**Background**

A grower of sapphire for windows and wafers wants larger boules than its present furnaces give. It needs a Kyropoulos crystal growth furnace: alumina is melted in a crucible, a cooled seed touches the melt, and the crystal grows down into it. One operator starts each run by hand; the controller then grows the crystal for up to 20 days without a stop. We are a furnace builder and will make 40 a year.

**Goals**

- Grow colourless boules of 125 kg. Alumina melts at 2,050 °C; the melt must also hold at 2,100 °C.
- Reach 0.01 Pa before heating, and admit argon after the run.
- Pull the seed at least 130 mm with the chamber shut, at 0.2 to 10 mm/h, and turn it at up to 15 rpm.
- Let the operator watch the melt and set first contact by hand to 0.05 mm.
- Weigh the growing boule throughout.
- Leave the crucible open from above for charging, and for the site's overhead hoist to take the boule.

**Constraints**

- Floor space 2.6 m wide and 4.0 m deep, ceiling 3.6 m. An 0.8 m aisle on the right may be entered only while the furnace is open.
- Dry mass under 5 t.
- Site supply: 380 V, three-phase, 50 Hz, at most 140 kW.
- Plant water at 25 °C and up to 3 bar, at most 180 l/min, with town water as reserve, both on G1 1/4 pipe. Argon at 0.5 bar, air at 6 bar.
- Loss of power or plant water must neither drop the boule nor leave the chamber uncooled.
- Chamber walls within reach stay under 50 °C.
- Vacuum connections to ISO-F and KF, to suit the site's spares.
- Our shop has no powder or deep-drawing press, and 40 a year does not pay for press tools.

## Design

**How much melt, and how hot**

I start at the crucible. A bore of 380 mm and an inside depth of 480 mm hold 54 litres. At about 3 kg per litre, 125 kg of melt stands 370 mm deep, 110 mm below the rim. The solid charge is harder to fit: 125 kg at 3.98 kg per litre must fill 58% of the volume, so it needs dense pieces.

The crucible is tungsten, because molybdenum is much weaker at 2,100 °C. We cannot press a cup, so it is turned from a sintered billet, and over four fifths of that billet becomes chips. I accept that to keep a plain wall without notches.

Crucible, plate, cover, top shields and a 150 kg charge come to about 435 kg. They stand on a tungsten post of 65 mm with a 40 mm bore. The shoulder under the plate carries 4,300 N on 1,355 mm², or 3 MPa. The tube has 62% of a solid post's section, so it leads less heat into the floor.

Graphite would make an easy heater, but hot alumina vapour attacks carbon and the crystal must be colourless. I use 24 tungsten rods of 8 mm, each bent to a U with one leg in each of two cooled copper half rings. All are 1.89 m long, so they share the current; those with a shorter cross run hang deeper. Hot, they make about 1.1 milliohm together: 11 V gives 10,000 A and 110 kW. Half hoops tie only legs of one polarity. Four metal side shields and a lining of refractory brick surround the cage, and half a roof of shields hangs under each half ring, so it bridges no poles.

**A chamber that comes apart in layers**

A single tall shell would mean laying the hearth almost 1.2 m down a 900 mm bore. I split it into two shells, and the lower one is 699 mm deep from its rim to the floor. Swing bolts close both upper joints, and spigots and dowels locate them.

The inner walls are 8 mm stainless steel, with water outside and vacuum inside. With the water relief valve at 3.5 bar they see 4.5 bar, which is 26 MPa of hoop stress. Buckling matters more: a long tube this thin collapses at about 2.9 bar. The flanges hold it round over at most 669 mm, and the short-cylinder formula then gives about 50 bar for a perfect shell. That leaves room for the pump opening and for rolling errors.

Walls are rolled and seam welded. Flanges are rough turned, then faced and grooved after welding, since welding would warp a finished seal face.

**Getting out of the hoist's way**

A fixed gantry over the chamber is stiff, but its head stands where the hoist's hook must come down. Raising the head does not help, since the hoist's rope would still have to pass through it.

So a column beside the chamber carries an arm that rises and swings 90° forward. Column and chamber share one welded base, which keeps the seed over the crucible. The swivel is a 100 mm shaft in two bronze bushes 200 mm apart, standing on a thrust bearing. A 150 kg boule at 790 mm, with arm and head, gives about 1.9 kN·m, so each bush takes 9.5 kN, or 1.6 MPa.

One drive does two jobs. The arm's first 156 mm of travel moves only the seed; then two headed rods pick up the small lid and raise it 279 mm. A second lid hoist would add a drive and gain nothing.

The lead screw is Tr28×5, hung from its upper bearing so that the load keeps it in tension. Arm, head, boule and the vacuum's pull make about 2.8 kN against a rated 5 kN. Its lead angle is only 3.6°, under the 6° or so of friction on greased bronze, so it locks itself. Without current the clutch opens, the boule stays where it is, and the handwheel still works.

**Touching the melt and weighing the crystal**

For first contact a 580 mm lever turns a jack screw of 3 mm pitch under the head. A lift of 0.05 mm is 6° of lever, or 61 mm at the grip's end, and a dial reads 0.01 mm. Lever and handwheel lie about 1.32 m above the top step, from which the operator looks down through a shuttered window.

A sliding shaft seal would drag on the scale. Instead, a magnetic-fluid seal takes the rotation and a welded bellows takes the stroke. The whole seed shaft and its motor hang on two 100 kg load cells. With 150 kg of crystal, about 15 kg of hardware and 17 kg of atmospheric pull they carry 182 of 200 kg. The bellows' spring force changes with stroke and must be calibrated out. At the 16 mm seed's pin hole 150 kg gives 12 MPa before the notch, and at its tip 7 MPa close to melting; strength and creep at both must be worked out before release.

The arm never lifts a boule out. The cold boule is set down in the crucible, the seed drive runs backward to unscrew the shaft from the chuck, and the hoist does the rest.

**Ten thousand amperes, and the water**

Uncooled copper at 2 A/mm² would need bars 130 by 38 mm. With a water tube soldered on, 130 by 15 mm carries 5.1 A/mm². Flexible links join the bars to the lid, so it lifts straight up once they are off.

The hot zone should shed about 102 kW at 2,100 °C. A 10 K rise then needs 146 l/min. Every return has a flow sensor, and lost flow drops the heater's contactor. The town water valve is open without current, and a spill valve leads to an open drain if the plant's return is blocked.

An oil diffusion pump of 3,000 l/s sits behind two copper baffles. I expect about 500 l/s at the chamber, which at 0.01 Pa allows a gas load of 5 Pa·l/s. A relief valve opens at 15 mbar of argon, about 300 N under the small lid, well before its weight gives way.

**Making forty a year**

Sawn tube, laser-cut plate and folded 2 mm sheet suit this number and need no press tools. Seats that must line up, such as the arm's guides, are bored after welding. Motors, gearboxes, rails, load cells, pumps, valves, rectifier and nearly all controls are bought.

Assembly starts with the base, chamber bottom and lower shell. Post, shields and bricks follow, then the upper shell, and the large lid with the heater already hung. Crucible and top shields go in through the neck: at 410 mm the crucible clears the 460 mm roof opening by 25 mm all round, and the 440 mm shields clear it by 10 mm. Small lid, column, arm and head come next, then pumps, water, cabinets and stair. The heater's cross runs pass under the crucible plate, so crucible and plate must come out before the large lid is lifted.

**Check against the brief**

- Boule of 125 kg: met for volume, 42 of 54 litres; for load not shown until creep in seed and post is worked out. Colour and a 20-day run: to be tested.
- 2,100 °C: to be tested; after the bars' losses the estimate leaves only about 5 of 110 kW in hand, so the heat balance must be firm before the rectifier is ordered.
- 0.01 Pa: to be tested. Argon after the run: provided for, by a 20 l/min controller on the 0.5 bar line.
- Seed stroke: met, 150 mm between its limits, 136 mm of it above a 125 kg melt. Pull rate: met by gearing, as 0.2 to 10 mm/h is 10 to 500 motor turns an hour. Rotation: met, 3,000 / 60 = 50 rpm.
- Contact to 0.05 mm: met at the head, by the lever and dial. The view of the melt at heat: to be tested.
- Weighing: capacity met, 157 of 200 kg with a 125 kg boule; accuracy to be tested.
- Open from above: met, as the swung lid stands over 200 mm outside the neck's bore.
- Space: met, 2.35 by 3.47 m, and 3.20 m high with the arm raised. Swung out, the lever reaches 490 mm beyond the base, into the right aisle.
- Mass: estimated at 4.35 t, to be weighed.
- Power about 120 kW and water about 150 l/min: within limits by estimate, to be tested. Eight circuits take 101 l/min, with 15 for the small lid; the flows for floor, pump and rectifier must be set within the other 79.
- Walls under 50 °C: to be tested; the water should leave the jackets at about 37 °C, but the small lid at about 47 °C. Its flow must rise from 10 to 15 l/min, for about 39 °C, and the uncooled flanges need a heat sum.
- Loss of power or water: provided for, to be tested.
- ISO-F and KF connections, G1 1/4 water and 6 bar air: met.

These weak spots stay open. The seed reaches down only to the level of a 120 kg charge, so smaller boules need a narrower crucible. For the same reason a boule must measure at least 356 mm with its neck, or it cannot be set down on the crucible's floor. At 125 kg that allows a mean diameter of 335 mm; a fuller boule needs more downward travel. On its way out the seed passes just 7 mm over a front water elbow with the lever at its low end; a lower elbow must replace it. The chuck's thread must still turn after weeks of heat, which needs a trial. The top step is 915 mm high and has no handrail; one must be added before use.

design.py (build123d, millimetres) builds the pieces and their assembly, and ends with product, the parts list, where each made piece names the folder of its shop programs. Its other words: bodies: what moves as one, the first standing still; joins: how the copies of a body hold; joints: a tree, each at 0 in the pose drawn; stops: copies that meet at the end of a range; couples: gears, screws, belts and cables; followers: pushed along until they touch; springs: their two ends; order: each copy with the way it comes from, and how far; show: about six seconds of the product at work; carries: the load of its use; yearly: how many are made in a year; spec: the ratings, loads, sizes and flows of such a product; drives: what moves each axis; tools: tool points with their payload; harnesses: wires and cables with their ends, holds and runs, cut to length. Part 1 of 13:

FILE: design.py
"""Kyropoulos sapphire furnace for boules of 125 kg. The origin lies on the floor under the chamber's axis."""

from functools import cache
from math import acos, atan, cos, degrees, pi, radians, sin, tan

from build123d import *


# ---- Base
X0, X1, BASE_Y = -1230, 1020, 520  # left end, right end, half depth
WIDTH, MID_X = X1 - X0, (X0 + X1) / 2
DECK_Z, DECK_T, SHEET = 520, 20, 2
BEAM_W, BEAM_H, BEAM_WALL = 80, 120, 6
BEAM_Z = (120, DECK_Z - DECK_T - BEAM_H)  # undersides of the two frames
BEAM_Y = BASE_Y - BEAM_W / 2
POST_X = (X0 + BEAM_W / 2, -470, 470, X1 - BEAM_W / 2)
POST_Z, POST_H = BEAM_Z[0] + BEAM_H, BEAM_Z[1] - BEAM_Z[0] - BEAM_H
FOOT, FOOT_Z, FOOT_H, FOOT_WALL, FOOT_SETBACK = 200, 20, 80, 8, 22
MOUNT_D, MOUNT_H, MOUNT_THREAD, MOUNT_PITCH, MOUNT_TOP, MOUNT_PLATE_T = 150, 14, 24, 3, 60, 25  # levelling mounts
LEVELLING = 6  # so far the base is set up or down; what stands on the floor is tied to it through slots
FEET = [(x, s * (BASE_Y - FOOT / 2)) for x in (X0 + FOOT / 2, MID_X, X1 - FOOT / 2) for s in (-1, 1)]

# ---- Stair
TUBE, TUBE_WALL, TREAD_T = 50, 2.5, 4
STEP_Y, STEP_Z = (-1430, -1175, -915), (305, 610, 915)  # nose and top of each step
STAIR_BACK, STEP_X = -BASE_Y - SHEET, -475  # STEP_X: where the landing meets the upper steps
LEG_Z, LEG_PLATE_T, STAIR_SLEEVE_D = 41, 16, 20
STAIR_BOLTS = [(x, STEP_Z[0] - TREAD_T - TUBE / 2) for x in (POST_X[1] - 20, POST_X[2])]

# ---- Chamber
FLANGE_D, FLANGE_T, JACKET_D, JACKET_T = 1000, 30, 960, 4
BORE_D, WALL_T = 900, 8
BOTTOM_Z, FLOOR_Z, JOINT_Z, LID_Z = 545, 565, 1264, 1758
LID_TOP, COVER_TOP, LID_COVER_D = 1789, 1799, 940
NECK_D, NECK_BORE, NECK_TOP = 550, 470, 1861
NECK_RIM_D, NECK_RIM_H = 560, 27
NECK_WALL, NECK_ROOM_TOP = 10, 1847  # water channel under the neck's seal
SMALL_LID_D, SMALL_LID_Z, SMALL_LID_TOP, SMALL_COVER_D, SMALL_COVER_T = 570, 1845, 1880, 490, 8
LAND_D, LAND_PLUG, LAND_R, LAND_ANGLES = 36, 16, 155, (50, 90, 130, 205, 240)  # lands that hold that cover against the water
LIFTER_BOSS_D, LIFTER_THREAD = 24, 16  # bosses of the lid itself that rise through the cover, tapped blind
SHELL_SEAL, NECK_SEAL, PORT_SEAL, STEM_SEAL = (930, 7), (500, 7), (40, 3), (40, 5)  # bore and cord
CLAMP_R, CLAMP_ANGLES, LUG_T, LUG_W = 538, range(-88, 272, 60), 20, 55
REGISTER_D, REGISTER_H, REGISTER_PLAY = 916, 5, 0.3  # spigot that centres the upper shell and the large lid
DOWEL_R, DOWEL_D, DOWEL_L, DOWEL_PROUD = 487, 10, 55, 25  # one pin at each of these joints sets the angle
SEAM_ANGLE, FITTING_SPREAD = -58, 10
SEAM_W, SEAM_SINK, TACK_D, TACK_Z = 3, 0.2, 7, range(1423, 1600, 80)  # the jackets' long weld, and the marks of its tacks
OUTLET_Z, FLUSH_Z, BLEED_Z = (1212, 1697), 1364, (1185, 1344, 1662)
INLET_ANGLES, INLET_Z = (122, 134), 620
BOTTOM_ROOMS = ((0, 100), (125, 200), (220, 300), (320, 400))  # radii of the water channels
BOTTOM_WATER, BOTTOM_GATES = [(-360, 0), (-55, 0), (68, 0), (162, 0)], [(-210, 0), (310, 0)]  # two inlets, two outlets
VENT_D, VENT_H = 48, 9  # a dome over each outlet gathers the air
BOTTOM_PLUGS = (8, 12, 20)  # plug welds on each land between the channels
BAFFLE_D, BAFFLE_ARC, BAFFLE_Z = 16, 330, (720, 1160, 1510)  # rings that lead the water round the jackets
WELD_GAP, PIN_GRIP, LEAD_IN = 0.2, 0.02, 0.5  # play of a tube in the hole it is welded into; interference and chamfer of a dowel
BOSS_D, BOSS_H, G38, G38_PITCH, G38_CORE = 28, 16, 16.66, 1.337, 15.3  # water bosses, G3/8; every pipe thread is made up with anaerobic sealant
LID_PORT_R, LID_PORT_ANGLES, LID_PORT_TOP = 390, (208, 28), 1818
GUIDE_R, GUIDE_ANGLES = 303, (-31, 89, 209)
VIEW_R, VIEW_ANGLES, VIEW_TOP = 115, (-85, 162), 1926
GAS_PORT, GAS_PORT_TOP, SHUTTER_AT, SHUTTER_TURN = (-192, 78), 1930, (62, -66), 90
REAR_SHUTTER_AT, REAR_SHUTTER_ANGLE = (-50, 75), -9  # behind the seed boss
SMALL_LID_WATER = [(82, -135), (160, -135)]
SEED_BOSS_TOP = 1958
PORT_Z, PORT_Y, PORT_TUBE, PORT_BORE = 1000, 640, 267, 259  # pump port, ISO-F250
RING_WEB, GATE_T, ELBOW_LEG = 3.9, 100, 220
PORT_L, SCREEN_Y, SCREEN_T, SCREEN_WINDOWS, SCREEN_R, SCREEN_ARC = 202, (434, 468), 8, 8, (35, 121), 20  # the port's tube, its baffles and their windows
STUB_Y, STUB_R, VALVE_LEG, VALVE_STROKE, LINE_D, LINE_BORE, LINE_BEND, BRANCH_HOLE = 560, 185, 65, 12, 44.45, 40.45, 80, 36  # foreline, KF40
PUMP_X, PUMP_Y, PAN_T, PAD_T, PAN_W, BACK_Y = -(STUB_R + RING_WEB + VALVE_LEG), 1645, 4, 12, 300, 2020  # rotary pump
BUFFER_D, BUFFER_H, BUFFER_THREAD = 40, 40, 11  # its rubber mounts

# ---- Hot zone
# 125 kg of melt stand at 1480 and 150 kg at 1555; the seed's tip goes from 1466 to 1616 with the lid shut. A smaller charge takes a narrower crucible.
# At 2100 C it gives off 102 of the heater's 110 kW: jackets 45, electrodes 19, small lid 15, large lid and neck 12, bottom 8, seed shaft 3.
CRUCIBLE_D, CRUCIBLE_BORE, CRUCIBLE_Z, CRUCIBLE_H, CRUCIBLE_FLOOR = 410, 380, 1090, 500, 20
CRUCIBLE_POST_D, CRUCIBLE_POST_BORE, POST_SOCKET_D, POST_SOCKET_H, SEAT_T = 65, 40, 100, 75, 25
SPREADER_D, SPREADER_T = 250, 12  # the socket's foot
CRUCIBLE_COVER_T, STACK_SPIGOT_H, SIGHT_D, TOP_SHIELD_D, TOP_SHIELD_BORE = 8, 3, 100, 440, 120
ROD_D, CAGE_R, ROD_BEND, ROD_L, ROD_DROP = 8, 260, 24, 1910, 11  # ROD_L: two legs and the cross run, alike for all rods
ROD_ANGLES = [10 + 6.5 * k for k in range(12)]
ROD_KNEE_Z, ROD_SPLAY = 1060, 3  # the outermost rods lean out from here, to pass their neighbours' cross runs
ROD_LEGS = [ROD_ANGLES[k:k + 2] for k in range(0, 10, 2)] + [[a] for a in ROD_ANGLES[10:]]  # the seats that each kind of rod takes
HOOP_T, HOOP_H, HOOP_Z, HOOP_ARC = 2, 15, range(1100, 1600, 110), 2 * ROD_ANGLES[-1] + 4
HOOP_R = CAGE_R + (ROD_D + HOOP_T) / 2
LACE_D, LACE_PLAY = 1, 0.1  # the wire that binds rods and hoops
ELECTRODE_R, ELECTRODE_Z, ELECTRODE_T, ELECTRODE_GAP, ELECTRODE_COVER_T, STEM_SEAT, BRAZE_GAP = (244, 375), 1712, 34, 24, 10, 30, 0.1
STEM_R, STEM_D, STEM_ANGLE, SLEEVE_D, SLEEVE_BORE, SLEEVE_TOP = 340, 40, 75, 64, 48, 1812
STEM_NUT_Z, STEM_TOP, POWER_STEM_TOP = 1826, 1848, 2050
SEAL_LEAD_IN = (5, 18)  # depth and angle of the cone that leads a stem's O-ring into its sleeve
BRICK_R, BRICKS, FLOOR_COURSE, WALL_COURSE, WALL_COURSES = (340, 400), 4, 150, 325, 3
HEARTH_Z = FLOOR_Z + FLOOR_COURSE
SHIELD_D, SHIELD_T, SHIELD_H, SHIELD_GAP, SHIELD_DISCS = (580, 604, 628, 652), 1, 865, 15, 5  # hot, they rise 14 and stay 25 under the live roof
ROOF_R, ROOF_Z, ROOF_T, ROOF_SHEETS, ROOF_GAP, ROOF_ROD_HOLE = (230, 326), 1620, 3, 4, 10, 13  # shields over the heater
ROD_SLOT, HANGER_SLOT, SHIELD_SLOT = (-4, 0), (-6, 1), 5  # room to grow: inward and outward in the roof, up and down in the side shields
ROOF_SPACER_X, HANGER_D, HANGER_SET, HANGER_ANGLE, HANGER_THREAD = 30, 6, 6, 70, 10  # HANGER_SET: from the spacers, the middle one inside
SPACER_D, SHIELD_PIN_D, SHIELD_PIN_Z, SHIELD_PIN_ANGLES = 300, 5, (120, 810), (0, 120, 240)
BAR_Z, BAR_H, BAR_T, BAR_LOW_Z, BAR_Y, BAR_END_X, BAR_BEND = 1900, 130, 15, 1400, (700, 820), 480, 25
FLEX_LAP, FLEX_BOW, FLEX_BEND = 70, 30, 30  # the flexible link's lap on its bar, and its slack
LAP_WASHERS = {10: (28, 4, 23, 2.5), 12: (35, 5, 29, 3)}  # diameter and thickness of the hard washer, DIN 6340, and of the conical one, DIN 6796
CLAMP_BOLT, BAR_BOLT = (10, 1.5, 70), (12, 1.75, 45)  # thread, pitch, length
REST_Y, REST_Z, REST_W, REST_T, REST_ARCH, REST_ANGLES = 636, (1180, 1420), 300, 15, (100, 1330), (68, 112)  # the bars' rest on the pump flange
BAR_TUBE_D, BAR_TUBE_WALL, BAR_TUBE_BEND, BAR_TUBE_SPAN, BAR_TUBE_END, BAR_TUBE_TAIL, BAR_WATER_X = 10, 1, 20, 60, 285, (40, 20), (570, 640)  # tail: length, angle

# ---- Pedestal and swivel
COL_X, CHANNEL_W, CHANNEL_LEG, CHANNEL_T, PEDESTAL_Y = 790, 320, 88, 10, 190
PEDESTAL_Z, PEDESTAL_TOP, CAP_T = DECK_Z + 22, 1737, 15  # the foot plate keeps its bolts 2 short of the beam under the deck
TIE_Z, TIE_H, TIE_HOLES = (952, 1444), 60, (-18, 18)
DISC_D, DISC_Z, DISC_TOP, HUB_D, HUB_TOP = 470, 1753, 1768, 380, 1800
PIVOT_D, PIVOT_Z, PIVOT_TOP, HOUSING_D, BUSH_D, BUSH_GRIP, BUSH_H, CABLE_BORE = 100, 1460, 1751, 170, 115, 0.08, 60, 60
SWING, RIM_R, INDEX_ANGLE, INDEX_STROKE, STEADY_ANGLES, STOP_R = 90, 210, -86, 12, (-65, -21, 115, 205), 150
SWIVEL_BOSS_TOP, LOCK_BAR_Z, LOCK_COLLAR, LOCK_TURN, GREASE_Z = 1828, 1882, (82, 93), 90, 1600
LOCK_PIN_D, LOCK_PIN_L, LOCK_PIN_R = 10, 55, 23  # keeps the lock screw from being backed out

# ---- Column and lift
MAST_X, FACE_T, MAST_BACK, MAST_Y, MAST_T = 570, 25, 860, 135, 15
MAST_Z, MAST_TOP, SHELF_Z = 1825, 2783, 2190
COVER_X, COVER_Y, COVER_Z, COLUMN_TOP, PILLAR_H = (598, 968), 177, 1845, 2840, 40
RAIL_Y, RAIL_Z, RAIL_L, RAIL_PITCH, BLOCK_L, BLOCK_H = 104, 1910, 760, 80, 97, 45  # profile rail 30
LIFT, SEED_STROKE = (-15, 420), 150
BLOCK_Z = (RAIL_Z - LIFT[0] + BLOCK_L / 2, RAIL_Z + RAIL_L - LIFT[1] - BLOCK_L / 2)
SCREW_X, LEAD, NUT_Z, WHEEL_Z, WHEEL_Y, WHEEL_D = 700, 5, 2295, 2240, -240, 190
WAVE_Z, WAVE_L = 2115, 65  # output face and length of the strain wave gearhead
PINION_D, PINION_KEY, WHEEL_SET = 11.98, 4, 52  # the bevel gearbox's input, and the set screw on it
LIFT_PLANETARY_RATIO, WAVE_RATIO, BEVEL_RATIO, SEED_PLANETARY_RATIO = 5, 50, 2, 20
DOG_Z, SWITCH_Z = (2050, 2105, 2240), 2470
STROKE_SWITCH_Z, STROKE_MARGIN = 2250, 3  # the rear sensor, which ends the seed's stroke so far short of the lower stop and of picking up the lid
LID_PICKUP = LIFT[0] + SEED_STROKE + 2 * STROKE_MARGIN
# Servo: square, bolt circle, hole, spigot, its height, flange, shaft, its length, key, body length
SERVO_60, SERVO_40 = (60, 70, 5.5, 50, 3, 7.5, 14, 30, 5, 136), (40, 46, 4.5, 30, 2.5, 5, 8, 25, 3, 82)
PLANETARY_60, PLANETARY_42 = (60, 70, 5.5, 50, 7, 6, 16, 37, 5, 78), (42, 50, 3.4, 35, 4, 5, 13, 26, 5, 76)

# ---- Arm and lid lifter
ARM_Y, CHEEK_T, ARM_Z, ROOT_TOP, ARM_TOP, NOSE_X = 100, 12, 1985, 2285, 2357, (-135, 150)
GUIDE_X, GUIDE_Y, GUIDE_W, GUIDE_ROD_D = 475, 115, 60, 30
CARRIAGE_X, CARRIAGE_T = GUIDE_X + GUIDE_W / 2, 20
ARM_SPACERS, HANDLE_AT, HANDLE_L = [(377, 2287), (215, 2326)], (229, 2270), 400
LIFTER_Z, LIFTER_H, LIFTER_NOSE, LIFTER_Y = 1892, 60, (120, 62), 140
JACK_Y, JACK_Z, JACK_TOP, JACK_PITCH, LEVER_Z, LEVER_L, LEVER_TURN = -140, 2282, 2320, 3, 2236, 580, (-110, 70)
JACK_HEAD_R, LEVER_D, GRIP_D, GRIP_L, GRIP_END = 23, 20, 25, 110, 5
LEVER_SEAT, LEVER_PRESS = 18, 0.05  # bore and interference
HEAD_GUIDE_D, HEAD_GUIDE_L, HEAD_BUSH_D, HEAD_SLEEVE_D, HEAD_SPIGOT_D, JACK_PILOT = 130, 100, 105, 100, 90, 8  # the head's straight guide
DIAL_AT, DIAL_Z, DIAL_POST, DIAL_CLAMP_Z = (-10, -128), 2533, (28, -128), 2486

# ---- Head and seed shaft
HEAD_X, HEAD_Y, HEAD_Z, HEAD_TOP, HEAD_ROUND = 145, (-100, 190), 2362, 2557, 70
STAGE_Z, STAGE_TOP, CELL_X, CELL_H, SPACER_T = 2376, 2390, 70, 40, 10
STAGE_EDGE, STAGE_NOTCH, STAGE_TRAVEL, CENTRING_REACH, CENTRING_RISE, CENTRING_X = 100, (48, -62), 2.5, 12, 9, (-40, 40)
OVERLOAD_GAP = 0.5  # a cell gives so much at 1.2 times its rating
WEIGH_Z = STAGE_TOP + CELL_H + 2 * SPACER_T
WEIGH_TOP = WEIGH_Z + 16
QUILL_D, QUILL_Z, QUILL_TOP, SEAL_Z = 66, 2229, WEIGH_TOP + 8, 2160
SEED_BEARING_Z = (QUILL_Z + 12, QUILL_TOP - 13)
BELLOWS_Z, BELLOWS_TOP, BELLOWS_D, BELLOWS_BORE = 1968, 2080, 55, 36
BELLOWS_PLY, BELLOWS_FOLDS, BELLOWS_FREE = 0.13, 115, 210  # diaphragm, pairs of them, free length
SHAFT_D, SHAFT_END_D, SHAFT_BORE, SHAFT_Z, SHAFT_TOP = 30, 28, 22, 1700, 2598
CHUCK_Z, TIP_Z, SEED_Z, SEED_D, SEED_L, SEED_PIN_Z = 1600, 1650, 1478, 16, 155, 1617
SIPHON_BORE = 5  # passes the seed's 2 l/min at 1.7 m/s
BELT_PITCH, SHAFT_TEETH, MOTOR_TEETH, BELT_CENTRES, BELT_ANGLE, PULLEY_Z = 5, 60, 20, 146.5, 68, 2568
BELT_TAKE_UP = 6  # the motor's bracket slides this far to slacken and tension the belt
SEED_GEAR_Z, UNION_Z, STAY_TOP, HEAD_PLUG = 2560, 2604, 2680, (165, 2428)

# ---- Cabinets: middle in x and y, underside; width, depth, height
CONTROL_AT, CONTROL = (X0 + 250, -BASE_Y + 200, DECK_Z), (500, 400, 1390)
WATER_AT, WATER = (-890, BASE_Y - 160, DECK_Z), (650, 320, 1326)
POWER_AT, POWER = (X1 - 375, BASE_Y + 465, 30), (750, 930, 1710)
RETURN, DOOR_GAP, DOOR_DEPTH, CABINET_FLOOR_T, TAPPED_T = 36, 3, 25, 4, 4  # RETURN: the folded edge of a cabinet's side; TAPPED_T: sheet that takes an M4 thread
DOOR_Z = ((552, 1421), (1467, 1880))
PANEL_W, PANEL_H, PANEL_CUT, SCREEN = 382, 300, (362, 280), (304, 228)
WATER_SEAM_Z, NIPPLE_Z, NIPPLE_X, NIPPLE_PITCH = 1490, (730, 1226), -793, 50
SENSOR_ROWS, SENSOR_PITCH = ((-877, 1762), (-822, 1668)), 110
POWER_HINGE_Z = (336, 740, 1144, 1548)
HATCH_AT, HATCH, HATCH_LAP = (490, 765), (330, 330), 25  # in the power cabinet's roof, behind the column

# ---- Water, air and argon behind the chamber
MANIFOLD, MANIFOLD_BORE, MANIFOLD_LEAD, RISER, RISER_WALL, RISER_CAP_T = 45, 25, 45, 50, 3, 4
MAIN_Z, DRAIN_Z, EMERGENCY_Z, SPILL_Z, SERVICE_TOP, SERVICE_T = 700, 600, 820, 760, 880, 3
G114, G114_PITCH, MAIN_BORE, MAIN_NIPPLE_L, MAIN_THREAD_L = 41.91, 2.309, 32, 70, 18  # mains, G1 1/4
NIPPLE_L, SENSOR_TAIL, SENSOR_LEAD, ELBOW_TAIL, STEM_TAIL = 22, (180, 0, 40), 124, (60, 0, 19), (50, 0, 29)
COIL_PORTS, COIL_FACE, SUPPLY_WATER_X = [(-160, -70), (-160, -310)], -100, (580, 640)
STAY_Y, STAY_H, U_BOLT_Z, ISLAND_Z, REGULATOR_Z, FORE_GAUGE_Z = (1090, 1230), 620, 560, 438, 200, 810
PROP_Y, PROP_TOP, PROP_LUG_T = 1170, LEG_Z + STAIR_BACK - STEP_Y[0] - 2 * TUBE, 10  # the prop is as long as a stair stringer
TIE_ROD_D, TIE_ROD_Y, AIR_HOSE_D, GAS_HOSE_D, WATER_HOSE_D = 10, (-150, 130, 230, 330, -340, -240), 6, 6.35, 19

# ---- Electrics
MOUNTING_T, POWER_PLATE, POWER_PLATE_Y, POWER_PLATE_Z = 6, (660, 1400), 1202, 980
POLE_X, POLE_PITCH, LUG_Z, LUG_REACH, LINK_T, LINK_SPAN, BREAKER_Z = 440, 35, 25, 14, 5, 56, 1330
BREAKER, CONTACTOR, THYRISTOR, UNIT_FOOT = (105, 160, 86), (120, 172, 170), (200, 400, 210), 6  # width, height, depth
LANES, SPINE_X, DUCT, SLOT_PITCH, DIN_L, DIN_Y = (230, -70), 175, (340, 40, 60), 20, 260, (80, -160)  # ducts and rails, alike in both cabinets
MAINS_ENTRY, PUMP_GLANDS, EARTH_STUDS = (1280, 1640), [(1330, 130), (1380, 130)], [(1370, 1420), (1370, 1330)]
LOCK_X, DOOR_SWITCH_X = 330, 700
STOP_HOLE, STOP_BUTTON, HEAD_STOP, PUMP_STOP = 22.3, (-330, 1500), (60, 2515), (1310, 1500)  # on the left of control cabinet, head and power cabinet
BOARD, BOARD_T, BOARD_ROUND, BOARD_LIFT, BOX_FACE, STUD_D, STUD_H = (100, 70), 1.6, 3, 15, 36, 30, 20
BRIDGE_L, BRIDGE_H, BRIDGE_W, BRIDGE_WALL = 30, 10, 12, 1.5  # loops for cable ties
PLATE_TIES = [(u, POWER_PLATE[1] / 2 - 14) for u in (240, 90, -60)]  # holes for cable ties under the power plate's top edge
POWER_POST = (590, 285)  # holds the cables off the heater supply
MAST_WAY, HEAD_WAY, HEAD_WAY_D, CELL_WAY = (815, 1985), (-60, 160), 28, (118, -50)  # holes for cables

# ---- Materials and finishes
S235, S355, DC01, C45, CRMO = "mild steel S235", "structural steel S355", "steel DC01", "steel C45", "alloy steel 42CrMo4"
SS, SS316, ALU, COPPER = "stainless steel 304", "stainless steel 316L", "aluminium 6061-T6", "copper OFHC"
TUNGSTEN, MOLY = "tungsten", "molybdenum"
BRICK = "refractory brick ceramic"
WHITE, GREY, DARK, BLACK = "#e4e2de paint", "#77777a paint", "#2c2c2d paint", "blackened steel"
BLUE, YELLOW, CREAM, PHENOLIC = "#1c5a8c paint", "#a58a14 paint", "#e6dcc3 plastic", "#6b3a1e plastic"

CUT = Mode.SUBTRACT
UP, DOWN, LEFT, RIGHT, FRONT, BACK = (0, 0, 1), (0, 0, -1), (-1, 0, 0), (1, 0, 0), (0, -1, 0), (0, 1, 0)
SIDES = (-1, 1)


# ======== Patterns and places

def polar(r, angle, centre=(0, 0)):
    return centre[0] + r * cos(radians(angle)), centre[1] + r * sin(radians(angle))


def circle_of(d, count, start=45, centre=(0, 0)):
    return [polar(d / 2, start + 360 * k / count, centre) for k in range(count)]


def corners(a, b, centre=(0, 0)):
    return [(centre[0] + i * a / 2, centre[1] + j * b / 2) for i in SIDES for j in SIDES]


def row(count, pitch, middle=0):
    return [middle + (k - (count - 1) / 2) * pitch for k in range(count)]


def facing(point, way, x_way=None):
    """A place whose z axis points along way; y stands upright unless x_way says otherwise."""
    return Location(Plane(point, x_dir=x_way or (RIGHT if way[2] else (-way[1], way[0], 0)), z_dir=way))


def on(level, points, way=UP, x_way=None):
    """Places on the plane square to way at that coordinate; points are the two other coordinates in order."""
    k = [abs(v) for v in way].index(1)
    return [facing((*p[:k], level, *p[k:]), way, x_way) for p in points]


def radial(r, angle, z):
    """A place on the chamber's round: z outward, x down."""
    return facing((*polar(r, angle), z), (*polar(1, angle), 0), DOWN)


def spun(angle, z=0, r=0):
    return Rot(0, 0, angle) * Pos(r, 0, z)


# ======== Features; each works on the BuildPart that is open

def datum(x=0, y=0, z=0):
    """Lets a piece whose origin lies at this point be dimensioned from the floor and the chamber's axis."""
    return Locations((-x, -y, -z))


def raised(sketch, a, b, axis="z", mode=Mode.ADD):
    """Extrudes a sketch from a to b along an axis; it is drawn in the two other coordinates."""
    plane, way = {"x": (Plane.YZ.offset(a), RIGHT), "y": (Plane.XZ.offset(-a), BACK), "z": (Plane.XY.offset(a), UP)}[axis]
    add(extrude(plane * sketch, amount=b - a, dir=way, mode=Mode.PRIVATE), mode=mode)


def slab(w, h, a, b, at=((0, 0),), axis="z", r=0, mode=Mode.ADD):
    with BuildSketch() as outline, Locations(*at):
        RectangleRounded(w, h, r) if r else Rectangle(w, h)
    raised(outline.sketch, a, b, axis, mode)


def block(x0, x1, y0, y1, z0, z1, mode=Mode.ADD):
    slab(x1 - x0, y1 - y0, z0, z1, [((x0 + x1) / 2, (y0 + y1) / 2)], mode=mode)


def rod(d, a, b, at=((0, 0),), axis="z", bore=0, mode=Mode.ADD):
    with BuildSketch() as outline, Locations(*at):
        Circle(d / 2)
        if bore:
            Circle(bore / 2, mode=CUT)
    raised(outline.sketch, a, b, axis, mode)


def drill(d, a, b, at=((0, 0),), axis="z", core=0):
    rod(d, a, b, at, axis, core, CUT)


def hexagon(flats, a, b, mode=Mode.ADD):
    with BuildSketch() as outline:
        RegularPolygon(flats / 2, 6, major_radius=False)
    raised(outline.sketch, a, b, mode=mode)


def rounded(points):
    """A polygon; a third number rounds that corner."""
    with BuildSketch() as outline:
        Polygon(*[p[:2] for p in points], align=None)
        for u, v, r in (p for p in points if len(p) == 3):
            fillet(outline.vertices().sort_by_distance((u, v, 0))[0], r)
    return outline.sketch


def prism(points, a, b, axis="z", mode=Mode.ADD):
    raised(rounded(points), a, b, axis, mode)


def turned(points, arc=360, mode=Mode.ADD):
    """Revolves a profile of (radius, height) about z; an arc lies evenly about +x."""
    add(revolve(Rot(0, 0, -arc / 2 if arc < 360 else 0) * (Plane.XZ * rounded(points)), Axis.Z, arc, mode=Mode.PRIVATE), mode=mode)


def folded(path, t, a, b, axis="z"):
    """Sheet bent along path, lying on its left. Inside radii are one thickness, or a corner's third number."""
    ways = [(Vector(q[:2]) - Vector(p[:2])).normalized() for p, q in zip(path, path[1:])]
    near, far = [], []
    for p, u, v in zip(path, [ways[0], *ways], [*ways, ways[-1]]):
        q = Vector(p[:2]) + Vector(-u.Y - v.Y, u.X + v.X) * (t / (1 + u.dot(v)))
        turn, r = u.cross(v).Z, p[2] if len(p) == 3 else t
        near.append((*p[:2], r + t * (turn > 0)) if abs(turn) > 1e-6 else p[:2])
        far.append((q.X, q.Y, r + t * (turn < 0)) if abs(turn) > 1e-6 else (q.X, q.Y))
    prism(near + far[::-1], a, b, axis)


def tray(w, h, depth, t=SHEET):
    """A pan with its face on z = 0 and four edges folded to -z, relieved at the corners."""
    for across, along, axis in ((w, h, "y"), (h, w, "x")):
        folded([(across / 2, -depth), (across / 2, 0), (-across / 2, 0), (-across / 2, -depth)], t, 2 * t - along / 2, along / 2 - 2 * t, axis)


def arc_slot(r, start, arc, width, a, b, mode=CUT):
    with BuildSketch() as outline:
        SlotArc(Edge.make_three_point_arc(*[polar(r, start + arc * k / 2) for k in range(3)]), width)
    raised(outline.sketch, a, b, mode=mode)


def levelling_slots(d, a, b, at, axis="z"):
    with BuildSketch() as outline, Locations(*at):
        SlotCenterToCenter(2 * LEVELLING, d, rotation=90)
    raised(outline.sketch, a, b, axis, CUT)


def keyed(d, key, a, b, mode=Mode.ADD):
    """A shaft end with its parallel key, or the bore that takes it."""
    rod(d, a, b, mode=mode)
    block(-key / 2, key / 2, 0, d / 2 + 0.4 * key + 0.2 * (mode == CUT), a, b, mode)


def lead_in(piece, *rims, size=2 * LEAD_IN):
    """Chamfers round edges about z; each is a diameter and a height over the piece's origin."""
    circles = piece.edges().filter_by(GeomType.CIRCLE)
    chamfer([e for d, z in rims for e in circles if abs(2 * e.radius - d) + (e.arc_center - Vector(0, 0, z)).length < 0.01], size)


def nipple_head():
    """Hexagon and cone of a grease nipple to DIN 71412, standing on z = 0."""
    hexagon(9, 0, 3)
    turned([(0, 3), (2.3, 3), (2.3, 6), (3.25, 7.5), (2, 10), (0, 10)])


def groove_depth(seal):
    return round(0.77 * seal[1], 1)


def seal_groove(seal, z):
    """A face groove that squeezes its O-ring by 23%; the ring lies on the inner wall."""
    drill(seal[0] + round(2.7 * seal[1]), z - groove_depth(seal), z, core=seal[0])


# ======== Shapes that many pieces share

def box_tube(w, h, wall, length, *holes):
    """Along z from 0; cross holes along y are (diameter, points in x and z)."""
    with BuildPart() as tube:
        slab(w, h, 0, length, r=1.5 * wall)
        slab(w - 2 * wall, h - 2 * wall, 0, length, r=wall / 2, mode=CUT)
        for d, points in holes:
            drill(d, -h, h, points, "y")
    return tube.part


def plate(w, h, t, *holes, r=0):
    """Centred on the z axis, standing on z = 0; holes are (diameter, points)."""
    with BuildPart() as flat:
        slab(w, h, 0, t, r=r)
        for d, points in holes:
            drill(d, 0, t, points)
    return flat.part


def ring(d, bore, h, *holes):
    with BuildPart() as disc:
        rod(d, 0, h, bore=bore)
        for size, points in holes:
            drill(size, 0, h, points)
    return disc.part


def stepped(bore, *steps):
    """A turned piece of (diameter, from, to) steps round one bore."""
    with BuildPart() as piece:
        for d, a, b in steps:
            rod(d, a, b, bore=bore)
    return piece.part


def dowel(d, a, b):
    with BuildPart() as pin:
        rod(d, a, b)
        chamfer(pin.edges().filter_by(GeomType.CIRCLE), LEAD_IN)
    return pin.part


def bent(points, d, radius, wall=0):
    """Rod or tube bent through these points, with its origin at the first; one radius, or one for each corner."""
    points = [Vector(p) - Vector(points[0]) for p in points]
    with BuildPart() as piece:
        with BuildLine() as path:
            FilletPolyline(*points, radius=radius)
        with BuildSketch(Plane((0, 0, 0), z_dir=points[1])):
            Circle(d / 2)
            if wall:
                Circle(d / 2 - wall, mode=CUT)
        sweep(path=path.line)
    return piece.part


def loose(*holes):
    """The same holes, with play for the pieces that are welded into them."""
    return [(d + WELD_GAP, points) for d, points in holes]


# ======== The parts list: what each piece is, where its copies lie, and the body that carries them

PIECES, PLACES = {}, {}  # by piece
AT, BODY, USED, COPY = {}, {}, {}, {}  # by use: its places, its body, its piece, and which copy of that piece each place takes
KINDS = {"ISO4762": "Cap screw", "ISO4017": "Hexagon bolt", "ISO7380": "Button screw", "ISO4026": "Set screw", "ISO4032": "Nut", "ISO2338": "Dowel pin", "ORING": "O-ring"}


def use(name, piece, places, body="frame"):
    """Copies of a piece that serve one purpose; joins, order and joints call them by this name."""
    AT[name], BODY[name], USED[name] = places if isinstance(places, list) else [places], body, piece
    for k, at in enumerate(AT[name]):
        PLACES.setdefault(piece, []).append(at)
        COPY[f"{name}-{k + 1}"] = f"{piece}-{len(PLACES[piece])}"


def enter(name, entry, places, body):
    PIECES[name] = entry
    use(name, name, places, body)


def listed(entry, places, body):
    def note(make):
        folder = make.__name__.removeprefix("make_")
        enter(folder.replace("_", " ").capitalize(), entry if "bought" in entry else {"folder": folder, **entry}, places, body)
        return cache(make)
    return note


def made(material, finish, places, body="frame", **more):
    return listed({"material": material, "finish": finish, **more}, places, body)


def bought(what, material, finish, grams, places, body="frame", **more):
    return listed({"bought": what, "material": material, "finish": finish, "grams": grams, **more}, places, body)


def standard(name, size, places, body="frame", locked=False, **more):
    kind, measure = size.split()
    PIECES.setdefault(piece := f"{KINDS[kind]} {measure}" + " with thread lock" * locked, {"bought": size}).update(more)
    use(name, piece, places, body)


def face_seals(name, seal, faces, body="frame"):
    standard(name, f"ORING {seal[0]}x{seal[1]}", [face * Pos(0, 0, seal[1] / 2 - groove_depth(seal)) for face in faces], body, material="rubber FKM")


def thread(male, d, pitch, a, b, at=((0, 0),), axis="z"):
    k = "xyz".index(axis)
    return [{"male": male, "d": d, "pitch": pitch, "from": [*p[:k], a, *p[k:]], "to": [*p[:k], b, *p[k:]]} for p in at]


CAP_HEAD = {3: (5.5, 2.5), 4: (7, 3), 5: (8.5, 4), 6: (10, 5), 8: (13, 6), 10: (16, 8), 12: (18, 10)}  # diameter, key
HEX_HEAD = {6: (10, 4, 5.2), 8: (13, 5.3, 6.8), 10: (16, 6.4, 8.4), 12: (18, 7.5, 10.8), 16: (24, 10, 14.8)}  # flats, head, nut
BUTTON_HEAD = {4: (7.6, 2.2, 2.5), 5: (9.5, 2.75, 3), 6: (10.5, 3.3, 4)}  # diameter, height, key


def numbers(size):
    return [float(n) for n in size.split()[1].lstrip("M").split("x")]


@cache
def make_standard(size):
    """Screws, nuts, pins and O-rings by their standard names."""
    kind, d, length = size.split()[0], numbers(size)[0], numbers(size)[-1]
    with BuildPart() as piece:
        if kind == "ORING":
            Torus((d + length) / 2, length / 2)
        elif kind == "ISO2338":
            rod(d, 0, length)
        elif kind == "ISO4032":
            hexagon(HEX_HEAD[d][0], 0, HEX_HEAD[d][2])
            drill(d, 0, d)
        else:
            rod(d, -length, 0)
        if kind == "ISO4762":
            rod(CAP_HEAD[d][0], 0, d)
            hexagon(CAP_HEAD[d][1], 0.45 * d, d, CUT)
        elif kind == "ISO4017":
            hexagon(HEX_HEAD[d][0], 0, HEX_HEAD[d][1])
        elif kind == "ISO7380":
            head, high, key = BUTTON_HEAD[d]
            turned([(0, 0), (head / 2, 0), (head / 2, 0.15 * high), (0.38 * head, 0.7 * high), (0.62 * key, high), (0, high)])
            hexagon(key, 0.4 * high, high, CUT)
        elif kind == "ISO4026":
            hexagon(d / 2, -0.4 * d, 0, CUT)
    return piece.part


def standards(name):
    return [at * make_standard(PIECES[name]["bought"]) for at in PLACES[name]]


# ======== Base: two welded tube frames on posts, under one deck

SHELL_SCREWS = circle_of(980, 10, -70)
PEDESTAL_BOLTS = corners(390, 500) + corners(160, 500)
POWER_BOLTS = [(x, BEAM_Z[0] + BEAM_H / 2) for x in row(2, 580, POWER_AT[0])]  # a long socket reaches them from the door, under the plate and beside the transformer
PAN_BOLTS = [(x, BEAM_Z[0] + BEAM_H / 2) for x in row(2, 240, PUMP_X)]


def cabinet_feet(size, centre=(0, 0)):
    return corners(size[0] - 200, size[1] - 180, centre)


def bossed_tube(w, length, points):
    """A tube of the base, drilled in one wall for tapped bosses that are welded in flush."""
    with BuildPart() as tube:
        add(box_tube(w, BEAM_W, BEAM_WALL, length))
        drill(STUD_D + WELD_GAP, -BEAM_W, 0, points, "y")
    return tube.part


@made(S235, WHITE, [facing((x, y - FOOT / 2 + FOOT_SETBACK, FOOT_Z + FOOT_H / 2), BACK) for x, y in FEET])
def make_base_foot():
    with BuildPart() as foot:
        add(box_tube(FOOT, FOOT_H, FOOT_WALL, FOOT - FOOT_SETBACK))
        drill(MOUNT_THREAD + 2, -FOOT_H, 0, [(0, FOOT / 2 - FOOT_SETBACK)], "y")
    return foot.part


@made(S235, WHITE, on(FOOT_Z + FOOT_WALL, FEET))
def make_levelling_plate():
    return plate(FOOT - 3 * FOOT_WALL, FOOT / 2, MOUNT_PLATE_T, (MOUNT_THREAD, [(0, 0)]), r=5)


@bought("levelling mount M24 x 45, cast swivel base 150, 3000 kg, hexagon on top", "cast iron", "zinc steel", 1600, on(0, FEET),
        threads=thread(True, MOUNT_THREAD, MOUNT_PITCH, MOUNT_H, MOUNT_TOP))
def make_levelling_mount():
    """A spanner through the foot's open end sets the seed's axis plumb."""
    with BuildPart() as mount:
        turned([(0, 0), (MOUNT_D / 2, 0), (MOUNT_D / 2, MOUNT_H - 4, 4), (MOUNT_THREAD, MOUNT_H), (0, MOUNT_H)])
        rod(MOUNT_THREAD, MOUNT_H, MOUNT_TOP)
        hexagon(17, MOUNT_TOP, MOUNT_TOP + 14)
    return mount.part


@made(S235, WHITE, on(FOOT_Z + FOOT_H, FEET))
def make_base_pad():
    return plate(FOOT, FOOT, BEAM_Z[0] - FOOT_Z - FOOT_H, r=5)


@made(S235, WHITE, on(X0, [(-BEAM_Y, BEAM_Z[0] + BEAM_H / 2)] + [(s * BEAM_Y, BEAM_Z[1] + BEAM_H / 2) for s in SIDES], RIGHT))
def make_base_beam():
    return box_tube(BEAM_W, BEAM_H, BEAM_WALL, WIDTH)


@made(S235, WHITE, facing((X0, BEAM_Y, BEAM_Z[0] + BEAM_H / 2), RIGHT, UP))
def make_base_rear_beam():
    return bossed_tube(BEAM_H, WIDTH, [(0, x - X0) for x, z in POWER_BOLTS + PAN_BOLTS])


@made(S235, WHITE, on(BEAM_W - BASE_Y, [(x, z + BEAM_H / 2) for z in BEAM_Z for x in POST_X], BACK))
def make_base_cross_beam():
    return box_tube(BEAM_W, BEAM_H, BEAM_WALL, 2 * (BASE_Y - BEAM_W))


@made(S235, WHITE, on(POST_Z, [(x, BEAM_Y) for x in POST_X] + [(x, -BEAM_Y) for x in POST_X[::3]]))
def make_base_post():
    return box_tube(BEAM_W, BEAM_W, BEAM_WALL, POST_H)


@made(S235, WHITE, on(POST_Z, [(x, -BEAM_Y) for x, z in STAIR_BOLTS]))
def make_base_stair_post():
    return bossed_tube(BEAM_W, POST_H, [(0, STAIR_BOLTS[0][1] - POST_Z)])


TAB_Y = BASE_Y - BEAM_W - 12.5


@made(S235, WHITE, [facing((x, s * TAB_Y, POST_Z + POST_H / 2), way) for x, way in ((X0 + SHEET, RIGHT), (X1 - SHEET, LEFT)) for s in SIDES])
def make_base_cover_bar():
    return plate(25, POST_H, 20, (6, [(0, v) for v in row(2, POST_H - 24)]))


@made(DC01, WHITE, [facing((x, 0, POST_Z + POST_H / 2), way) for x, way in ((X0 + SHEET, LEFT), (X1 - SHEET, RIGHT))])
def make_base_cover():
    return plate(2 * (BASE_Y - BEAM_W) - 4, POST_H - 4, SHEET, (6.6, corners(2 * TAB_Y, POST_H - 24)), r=2)


standard("Base cover screw", "ISO7380 M6x12", [at * p for at in AT["Base cover"] for p in on(SHEET, corners(2 * TAB_Y, POST_H - 24))], finish=BLACK, locked=True)


@made(DC01, WHITE, facing((MID_X, -BASE_Y, POST_Z + POST_H / 2), FRONT))
def make_base_apron():
    return plate(WIDTH - 20, POST_H + 40, SHEET, (12, [(x - MID_X, z - POST_Z - POST_H / 2) for x, z in STAIR_BOLTS]), r=2)


TIE_ROD_Z = BEAM_Z[1] - TIE_ROD_D / 2


@made(S235, WHITE, on(POST_X[0], [(y, TIE_ROD_Z) for y in TIE_ROD_Y], RIGHT))
def make_base_tie_rod():  # hoses and cables are tied to it
    return ring(TIE_ROD_D, 0, POST_X[-1] - POST_X[0])


@made(S235, WHITE, Pos(0, 0, DECK_Z - DECK_T))
def make_deck():
    with BuildPart() as deck:
        block(X0, X1, -BASE_Y, BASE_Y, 0, DECK_T)
        drill(8, 0, DECK_T, SHELL_SCREWS + cabinet_feet(CONTROL, CONTROL_AT) + cabinet_feet(WATER, WATER_AT))
        drill(16, 0, DECK_T, [(COL_X + x, y) for x, y in PEDESTAL_BOLTS])
        drill(80, 0, DECK_T, BOTTOM_WATER)
        drill(120, 0, DECK_T, [(COL_X, 0), CONTROL_AT[:2], WATER_AT[:2]])  # cables and hoses
    return deck.part


# ======== Stair: three steps, and a landing before the control cabinet

RAIL_LEVEL = [z - TREAD_T - TUBE / 2 for z in (*STEP_Z, DECK_Z)]  # middles of the rails; the last is the landing's
STAIR_X = (X0 + TUBE / 2, STEP_X + TUBE / 2, X1 - TUBE / 2)
STAIR_Y = (*[y + TUBE / 2 for y in STEP_Y], STAIR_BACK - TUBE / 2)
STAIR_FRAME_Z = STEP_Z[0] - TREAD_T
LEGS = [(x, y) for x in (STAIR_X[0], MID_X, STAIR_X[2]) for y in STAIR_Y[::3]]


def stair_tube(length, *holes):
    return box_tube(TUBE, TUBE, TUBE_WALL, length, *holes)


@made(S235, WHITE, facing((X0, STAIR_Y[0], RAIL_LEVEL[0]), RIGHT))
def make_stair_front_rail():
    return stair_tube(WIDTH)


@made(S235, WHITE, facing((X0, STAIR_Y[3], RAIL_LEVEL[0]), RIGHT, UP))
def make_stair_back_rail():
    return stair_tube(WIDTH, *loose((STAIR_SLEEVE_D, [(0, x - X0) for x, z in STAIR_BOLTS])))


@made(S235, WHITE, on(STEP_Y[0] + TUBE, [(x, RAIL_LEVEL[0]) for x in STAIR_X], BACK))
def make_stair_stringer():
    return stair_tube(STAIR_BACK - STEP_Y[0] - 2 * TUBE)


@made(S235, WHITE, on(LEG_Z, LEGS))
def make_stair_leg():
    return stair_tube(STAIR_FRAME_Z - TUBE - LEG_Z)


@made(S235, WHITE, on(LEG_Z, LEGS))
def make_stair_leg_plate():  # let into the leg's end
    side = TUBE - 2 * TUBE_WALL - WELD_GAP
    return plate(side, side, LEG_PLATE_T, (16, [(0, 0)]), r=4)


@bought("levelling foot M16 x 50, low base 90, 800 kg", SS, SS, 380, on(0, LEGS), threads=thread(True, 16, 2, 26, 76))
def make_stair_foot():
    with BuildPart() as foot:
        turned([(0, 0), (36, 0), (46, 8), (46, 18, 5), (14, 20), (0, 20)])
        hexagon(24, 20, 26)
        rod(16, 26, 76)
    return foot.part


@made(S235, WHITE, on(STEP_X + TUBE, [(STAIR_Y[1] - TUBE, RAIL_LEVEL[0]), (STAIR_Y[1], RAIL_LEVEL[1]), (STAIR_Y[2] - TUBE, RAIL_LEVEL[1]),
                                      (STAIR_Y[2], RAIL_LEVEL[2]), (STAIR_Y[3], RAIL_LEVEL[2])], RIGHT))
def make_step_rail():
    return stair_tube(X1 - STEP_X - 2 * TUBE)


@made(S235, WHITE, on(STAIR_FRAME_Z, [(x, STAIR_Y[1]) for x in STAIR_X[1:]]))
def make_middle_step_post():
    return stair_tube(STEP_Z[1] - STEP_Z[0])


@made(S235, WHITE, on(STAIR_FRAME_Z, [(x, y) for x in STAIR_X[1:] for y in STAIR_Y[2:]]))
def make_top_step_post():
    return stair_tube(STEP_Z[2] - STEP_Z[0])


use("Middle step side", "Stair leg", on(STEP_Y[1] + TUBE, [(x, RAIL_LEVEL[1]) for x in STAIR_X[1:]], BACK))


@made(S235, WHITE, on(STEP_Y[2] + TUBE, [(x, RAIL_LEVEL[2]) for x in STAIR_X[1:]], BACK))
def make_top_step_side():
    return stair_tube(STAIR_BACK - STEP_Y[2] - 2 * TUBE)


use("Landing post", "Stair leg", on(STAIR_FRAME_Z, [(STAIR_X[0], y) for y in STAIR_Y[1::2]]))


@made(S235, WHITE, on(X0 + TUBE, [(STAIR_Y[1] - TUBE, RAIL_LEVEL[0])] + [(y, RAIL_LEVEL[3]) for y in STAIR_Y[1::2]], RIGHT))
def make_landing_rail():
    return stair_tube(STEP_X - X0 - TUBE)


@made(S235, WHITE, on(STEP_Y[1] + TUBE, [(x, RAIL_LEVEL[3]) for x in (STAIR_X[0], STEP_X - TUBE, (X0 + STEP_X) / 2)], BACK))
def make_landing_side():  # a third bears the middle of the tread
    return stair_tube(STAIR_BACK - STEP_Y[1] - 2 * TUBE)


@made(S235, WHITE, Pos(MID_X, (STEP_Y[0] + STEP_Y[1]) / 2, STEP_Z[0] - TREAD_T))
def make_bottom_tread():
    return plate(WIDTH, STEP_Y[1] - STEP_Y[0], TREAD_T, r=3)


@made(S235, WHITE, Pos((STEP_X + X1) / 2, (STEP_Y[1] + STEP_Y[2]) / 2, STEP_Z[1] - TREAD_T))
def make_middle_tread():
    return plate(X1 - STEP_X, STEP_Y[2] - STEP_Y[1], TREAD_T, r=3)


@made(S235, WHITE, Pos((STEP_X + X1) / 2, (STEP_Y[2] + STAIR_BACK) / 2, STEP_Z[2] - TREAD_T))
def make_top_tread():
    return plate(X1 - STEP_X, STAIR_BACK - STEP_Y[2], TREAD_T, r=3)


@made(S235, WHITE, Pos((X0 + STEP_X) / 2, (STEP_Y[1] + STAIR_BACK) / 2, DECK_Z - TREAD_T))
def make_landing_tread():
    return plate(STEP_X - X0, STAIR_BACK - STEP_Y[1], TREAD_T, r=3)


@made(S235, WHITE, on(STAIR_BACK, STAIR_BOLTS, FRONT))
def make_stair_sleeve():  # keeps the bolt from crushing the rail
    return ring(STAIR_SLEEVE_D, 11, TUBE)


# ======== Chamber: a cooled bottom and two double-walled shells

FITTING_ANGLES = [SEAM_ANGLE + s * FITTING_SPREAD for s in SIDES]
BOSS_R = JACKET_D / 2 - JACKET_T - 2
OUTLET_BOSSES, INLET_BOSSES = [radial(BOSS_R, a, z) for z in OUTLET_Z for a in FITTING_ANGLES], [radial(BOSS_R, a, INLET_Z) for a in INLET_ANGLES]
THERMOSTAT_BOSSES = [radial(BOSS_R, SEAM_ANGLE + 180, z) for z in OUTLET_Z]
SHELL_BOSSES = OUTLET_BOSSES + INLET_BOSSES + THERMOSTAT_BOSSES
LID_WATER_ANGLES, LID_WATER_R = (172, 190), 430
LID_BOSSES = [spun(a, LID_TOP, LID_WATER_R) for a in LID_WATER_ANGLES]
LOWER_SPAN, UPPER_SPAN = (FLOOR_Z, JOINT_Z - FLANGE_T), (JOINT_Z + FLANGE_T, LID_Z - FLANGE_T)
BOTTOM_COVER_D, BOTTOM_COVER_T = 840, 6
BOTTOM_BOSSES, BOTTOM_ROOM_H, BOTTOM_GATE = on(DECK_Z + BOTTOM_COVER_T, BOTTOM_WATER, DOWN), 12, 50
EYE_D, EYES = 10, circle_of(975, 3, -52)  # for three eye bolts M10 in bottom, shells and large lid
JOINT_DOWEL = [polar(DOWEL_R, SEAM_ANGLE + 180)]
FLUSH_D, FLUSH_NECK, FLUSH_H, FLUSH_SCREWS = 76, 44, 18, circle_of(62, 4)

NECK_BLEED = radial(NECK_RIM_D / 2, SEAM_ANGLE + 180, NECK_ROOM_TOP - 3)


@made(SS, SS, Pos(0, 0, DECK_Z))
def make_chamber_bottom():
    roof = DECK_Z + BOTTOM_COVER_T + BOTTOM_ROOM_H
    with BuildPart() as bottom, datum(z=DECK_Z):
        rod(FLANGE_D, DECK_Z, BOTTOM_Z)
        turned([(0, BOTTOM_Z), (BORE_D / 2 - 0.5, BOTTOM_Z), (BORE_D / 2 - 0.5, FLOOR_Z - 4), (BORE_D / 2 - 3, FLOOR_Z), (0, FLOOR_Z)])
        seal_groove(SHELL_SEAL, BOTTOM_Z)
        drill(BOTTOM_COVER_D, DECK_Z, DECK_Z + BOTTOM_COVER_T)
        for inner, outer in BOTTOM_ROOMS:
            drill(2 * outer, DECK_Z, roof, core=2 * inner)
        slab(BOTTOM_GATE, BOTTOM_GATE, DECK_Z, roof, BOTTOM_GATES, r=10, mode=CUT)  # gates from channel to channel
        drill(VENT_D, roof, roof + VENT_H, BOTTOM_WATER[2:])
        drill(SPREADER_D + BRAZE_GAP, FLOOR_Z - SPREADER_T, FLOOR_Z)
        drill(9, DECK_Z, BOTTOM_Z, SHELL_SCREWS)
        drill(EYE_D, DECK_Z, BOTTOM_Z, EYES)
    return bottom.part


@made(SS, SS, Pos(0, 0, DECK_Z))
def make_bottom_cover():
    plugs = [p for (_, inner), (outer, _), count in zip(BOTTOM_ROOMS, BOTTOM_ROOMS[1:], BOTTOM_PLUGS) for p in circle_of(inner + outer, count, 180 / count)]
    return ring(BOTTOM_COVER_D - 0.4, 0, BOTTOM_COVER_T, *loose((BOSS_D, BOTTOM_WATER)), (12, plugs))


@made(SS, SS, Pos(0, 0, BOTTOM_Z))
def make_foot_flange():
    with BuildPart() as flange, datum(z=BOTTOM_Z):
        rod(FLANGE_D, BOTTOM_Z, FLOOR_Z, bore=BORE_D)
        drill(9, BOTTOM_Z, FLOOR_Z, SHELL_SCREWS)
        drill(14, FLOOR_Z - 8, FLOOR_Z, SHELL_SCREWS)
    return flange.part


standard("Shell screw", "ISO4762 M8x50", on(FLOOR_Z - 8, SHELL_SCREWS))


def register(z):
    """The spigot, with its lead-in, and the dowel's hole in a face that lies on a grooved flange."""
    r = (REGISTER_D - REGISTER_PLAY) / 2
    turned([(BORE_D / 2, z), (BORE_D / 2, z - REGISTER_H), (r - 2, z - REGISTER_H), (r, z - REGISTER_H + 2), (r, z)])
    drill(DOWEL_D + 0.5, z, z + DOWEL_L, JOINT_DOWEL)


@made(SS, SS, [Pos(0, 0, z - FLANGE_T) for z in (JOINT_Z, LID_Z)])
def make_grooved_flange():
    with BuildPart() as flange:
        rod(FLANGE_D, 0, FLANGE_T, bore=BORE_D)
        chamfer(flange.edges().filter_by(GeomType.CIRCLE).sort_by(SortBy.RADIUS)[-2:], 1.5)
        seal_groove(SHELL_SEAL, FLANGE_T)
        drill(EYE_D, 0, FLANGE_T, EYES)
        drill(REGISTER_D, FLANGE_T - REGISTER_H - 1, FLANGE_T)
        drill(DOWEL_D - PIN_GRIP, 0, FLANGE_T, JOINT_DOWEL)
    return flange.part


standard("Joint dowel", f"ISO2338 {DOWEL_D}x{DOWEL_L}", [at for z in (JOINT_Z, LID_Z) for at in on(z + DOWEL_PROUD - DOWEL_L, JOINT_DOWEL)])


@made(SS, SS, Pos(0, 0, JOINT_Z))
def make_plain_flange():
    with BuildPart() as flange:
        rod(FLANGE_D, 0, FLANGE_T, bore=BORE_D)
        chamfer(flange.edges().filter_by(GeomType.CIRCLE).sort_by(SortBy.RADIUS)[-2:], 1.5)
        register(0)
    return flange.part


face_seals("Shell seal", SHELL_SEAL, [Pos(0, 0, z) for z in (BOTTOM_Z, JOINT_Z, LID_Z)])


@bought("sealing screw M4 x 6, pan head with an FKM ring under it", SS, BLACK, 2, [radial(JACKET_D / 2, SEAM_ANGLE, z) for z in BLEED_Z] + [NECK_BLEED],
        threads=thread(True, 4, 0.7, 0, -6))
def make_bleed_screw():
    with BuildPart() as screw:
        turned([(0, -6), (2, -6), (2, 0), (4.5, 0), (4.5, 3.1, 1.5), (0, 3.1)])
        hexagon(2.5, 1, 3.1, CUT)
    return screw.part


@made(SS, SS, [radial(BOSS_R, a, FLUSH_Z) for a in FITTING_ANGLES])
def make_flush_port():
    """Welded into the jacket from the inside, before that goes over the wall."""
    with BuildPart() as port:
        rod(FLUSH_NECK, 1, 8, bore=30)
        rod(FLUSH_D, 8, FLUSH_H, bore=30)
        seal_groove(PORT_SEAL, FLUSH_H)
        drill(5, 8, FLUSH_H, FLUSH_SCREWS)
    return port.part


@made(SS, SS, [at * Pos(0, 0, FLUSH_H) for at in AT["Flush port"]])
def make_flush_cover():
    return ring(FLUSH_D, G38, 8, (5.5, FLUSH_SCREWS))


face_seals("Flush seal", PORT_SEAL, AT["Flush cover"])
standard("Flush cover screw", "ISO4762 M5x20", [at * p for at in AT["Flush cover"] for p in on(8, FLUSH_SCREWS)])


def shell(d, t, span, *openings):
    """A rolled wall between two heights; openings are (diameter, places on its round)."""
    with BuildPart() as wall, datum(z=span[0]):
        rod(d, *span, bore=d - 2 * t)
        for size, places in openings:
            with Locations(*[p for p in places if span[0] < p.position.Z < span[1]]):
                drill(size, -60, 20)
    return wall.part


PUMP_OPENING = (PORT_TUBE, [radial(BOSS_R, 90, PORT_Z)])


@made(SS, SS, Pos(0, 0, LOWER_SPAN[0]))
def make_lower_wall():
    return shell(BORE_D + 2 * WALL_T, WALL_T, LOWER_SPAN, *loose(PUMP_OPENING))


def jacket(span, *openings):
    """Its long weld lies a little sunk, but is flush under the bleed screws."""
    with BuildSketch() as seam:
        with Locations((0, sum(span) / 2)):
            Rectangle(SEAM_W, span[1] - span[0])
        with Locations(*[(0, z) for z in TACK_Z]):
            Circle(TACK_D / 2)
        with Locations(*[(0, z) for z in BLEED_Z]):
            Circle(TACK_D, mode=CUT)
    with BuildPart() as wall:
        add(shell(JACKET_D, JACKET_T, span, *loose((BOSS_D, SHELL_BOSSES), *openings), (4, AT["Bleed screw"])))
        with Locations(spun(SEAM_ANGLE, -span[0], JACKET_D / 2)):
            raised(seam.sketch, -SEAM_SINK, 1, "x", CUT)
    return wall.part


@made(SS, SS, Pos(0, 0, LOWER_SPAN[0]))
def make_lower_jacket():
    return jacket(LOWER_SPAN, PUMP_OPENING)


@made(SS, SS, Pos(0, 0, UPPER_SPAN[0]))
def make_upper_wall():
    return shell(BORE_D + 2 * WALL_T, WALL_T, UPPER_SPAN)


@made(SS, SS, Pos(0, 0, UPPER_SPAN[0]))
def make_upper_jacket():
    return jacket(UPPER_SPAN, (FLUSH_NECK, AT["Flush port"]))


@made(SS, SS, [spun(SEAM_ANGLE + 180 * (k == 0), z) for k, z in enumerate(BAFFLE_Z)])
def make_jacket_baffle():
    """Welded round the wall, which it stiffens; its gap lies opposite the last way in, so the water sweeps the whole round."""
    with BuildPart() as baffle:
        with BuildSketch(Plane.XZ.rotated((0, 0, -BAFFLE_ARC / 2))), Locations(((BORE_D + BAFFLE_D) / 2 + WALL_T, 0)):
            Circle(BAFFLE_D / 2)
        revolve(axis=Axis.Z, revolution_arc=BAFFLE_ARC)
    return baffle.part


def mouths(bosses):
    return [at * Pos(0, 0, BOSS_H) for at in bosses]


@made(SS, SS, OUTLET_BOSSES + INLET_BOSSES + BOTTOM_BOSSES[:2] + LID_BOSSES + THERMOSTAT_BOSSES)
def make_water_boss():
    return ring(BOSS_D, G38, BOSS_H)
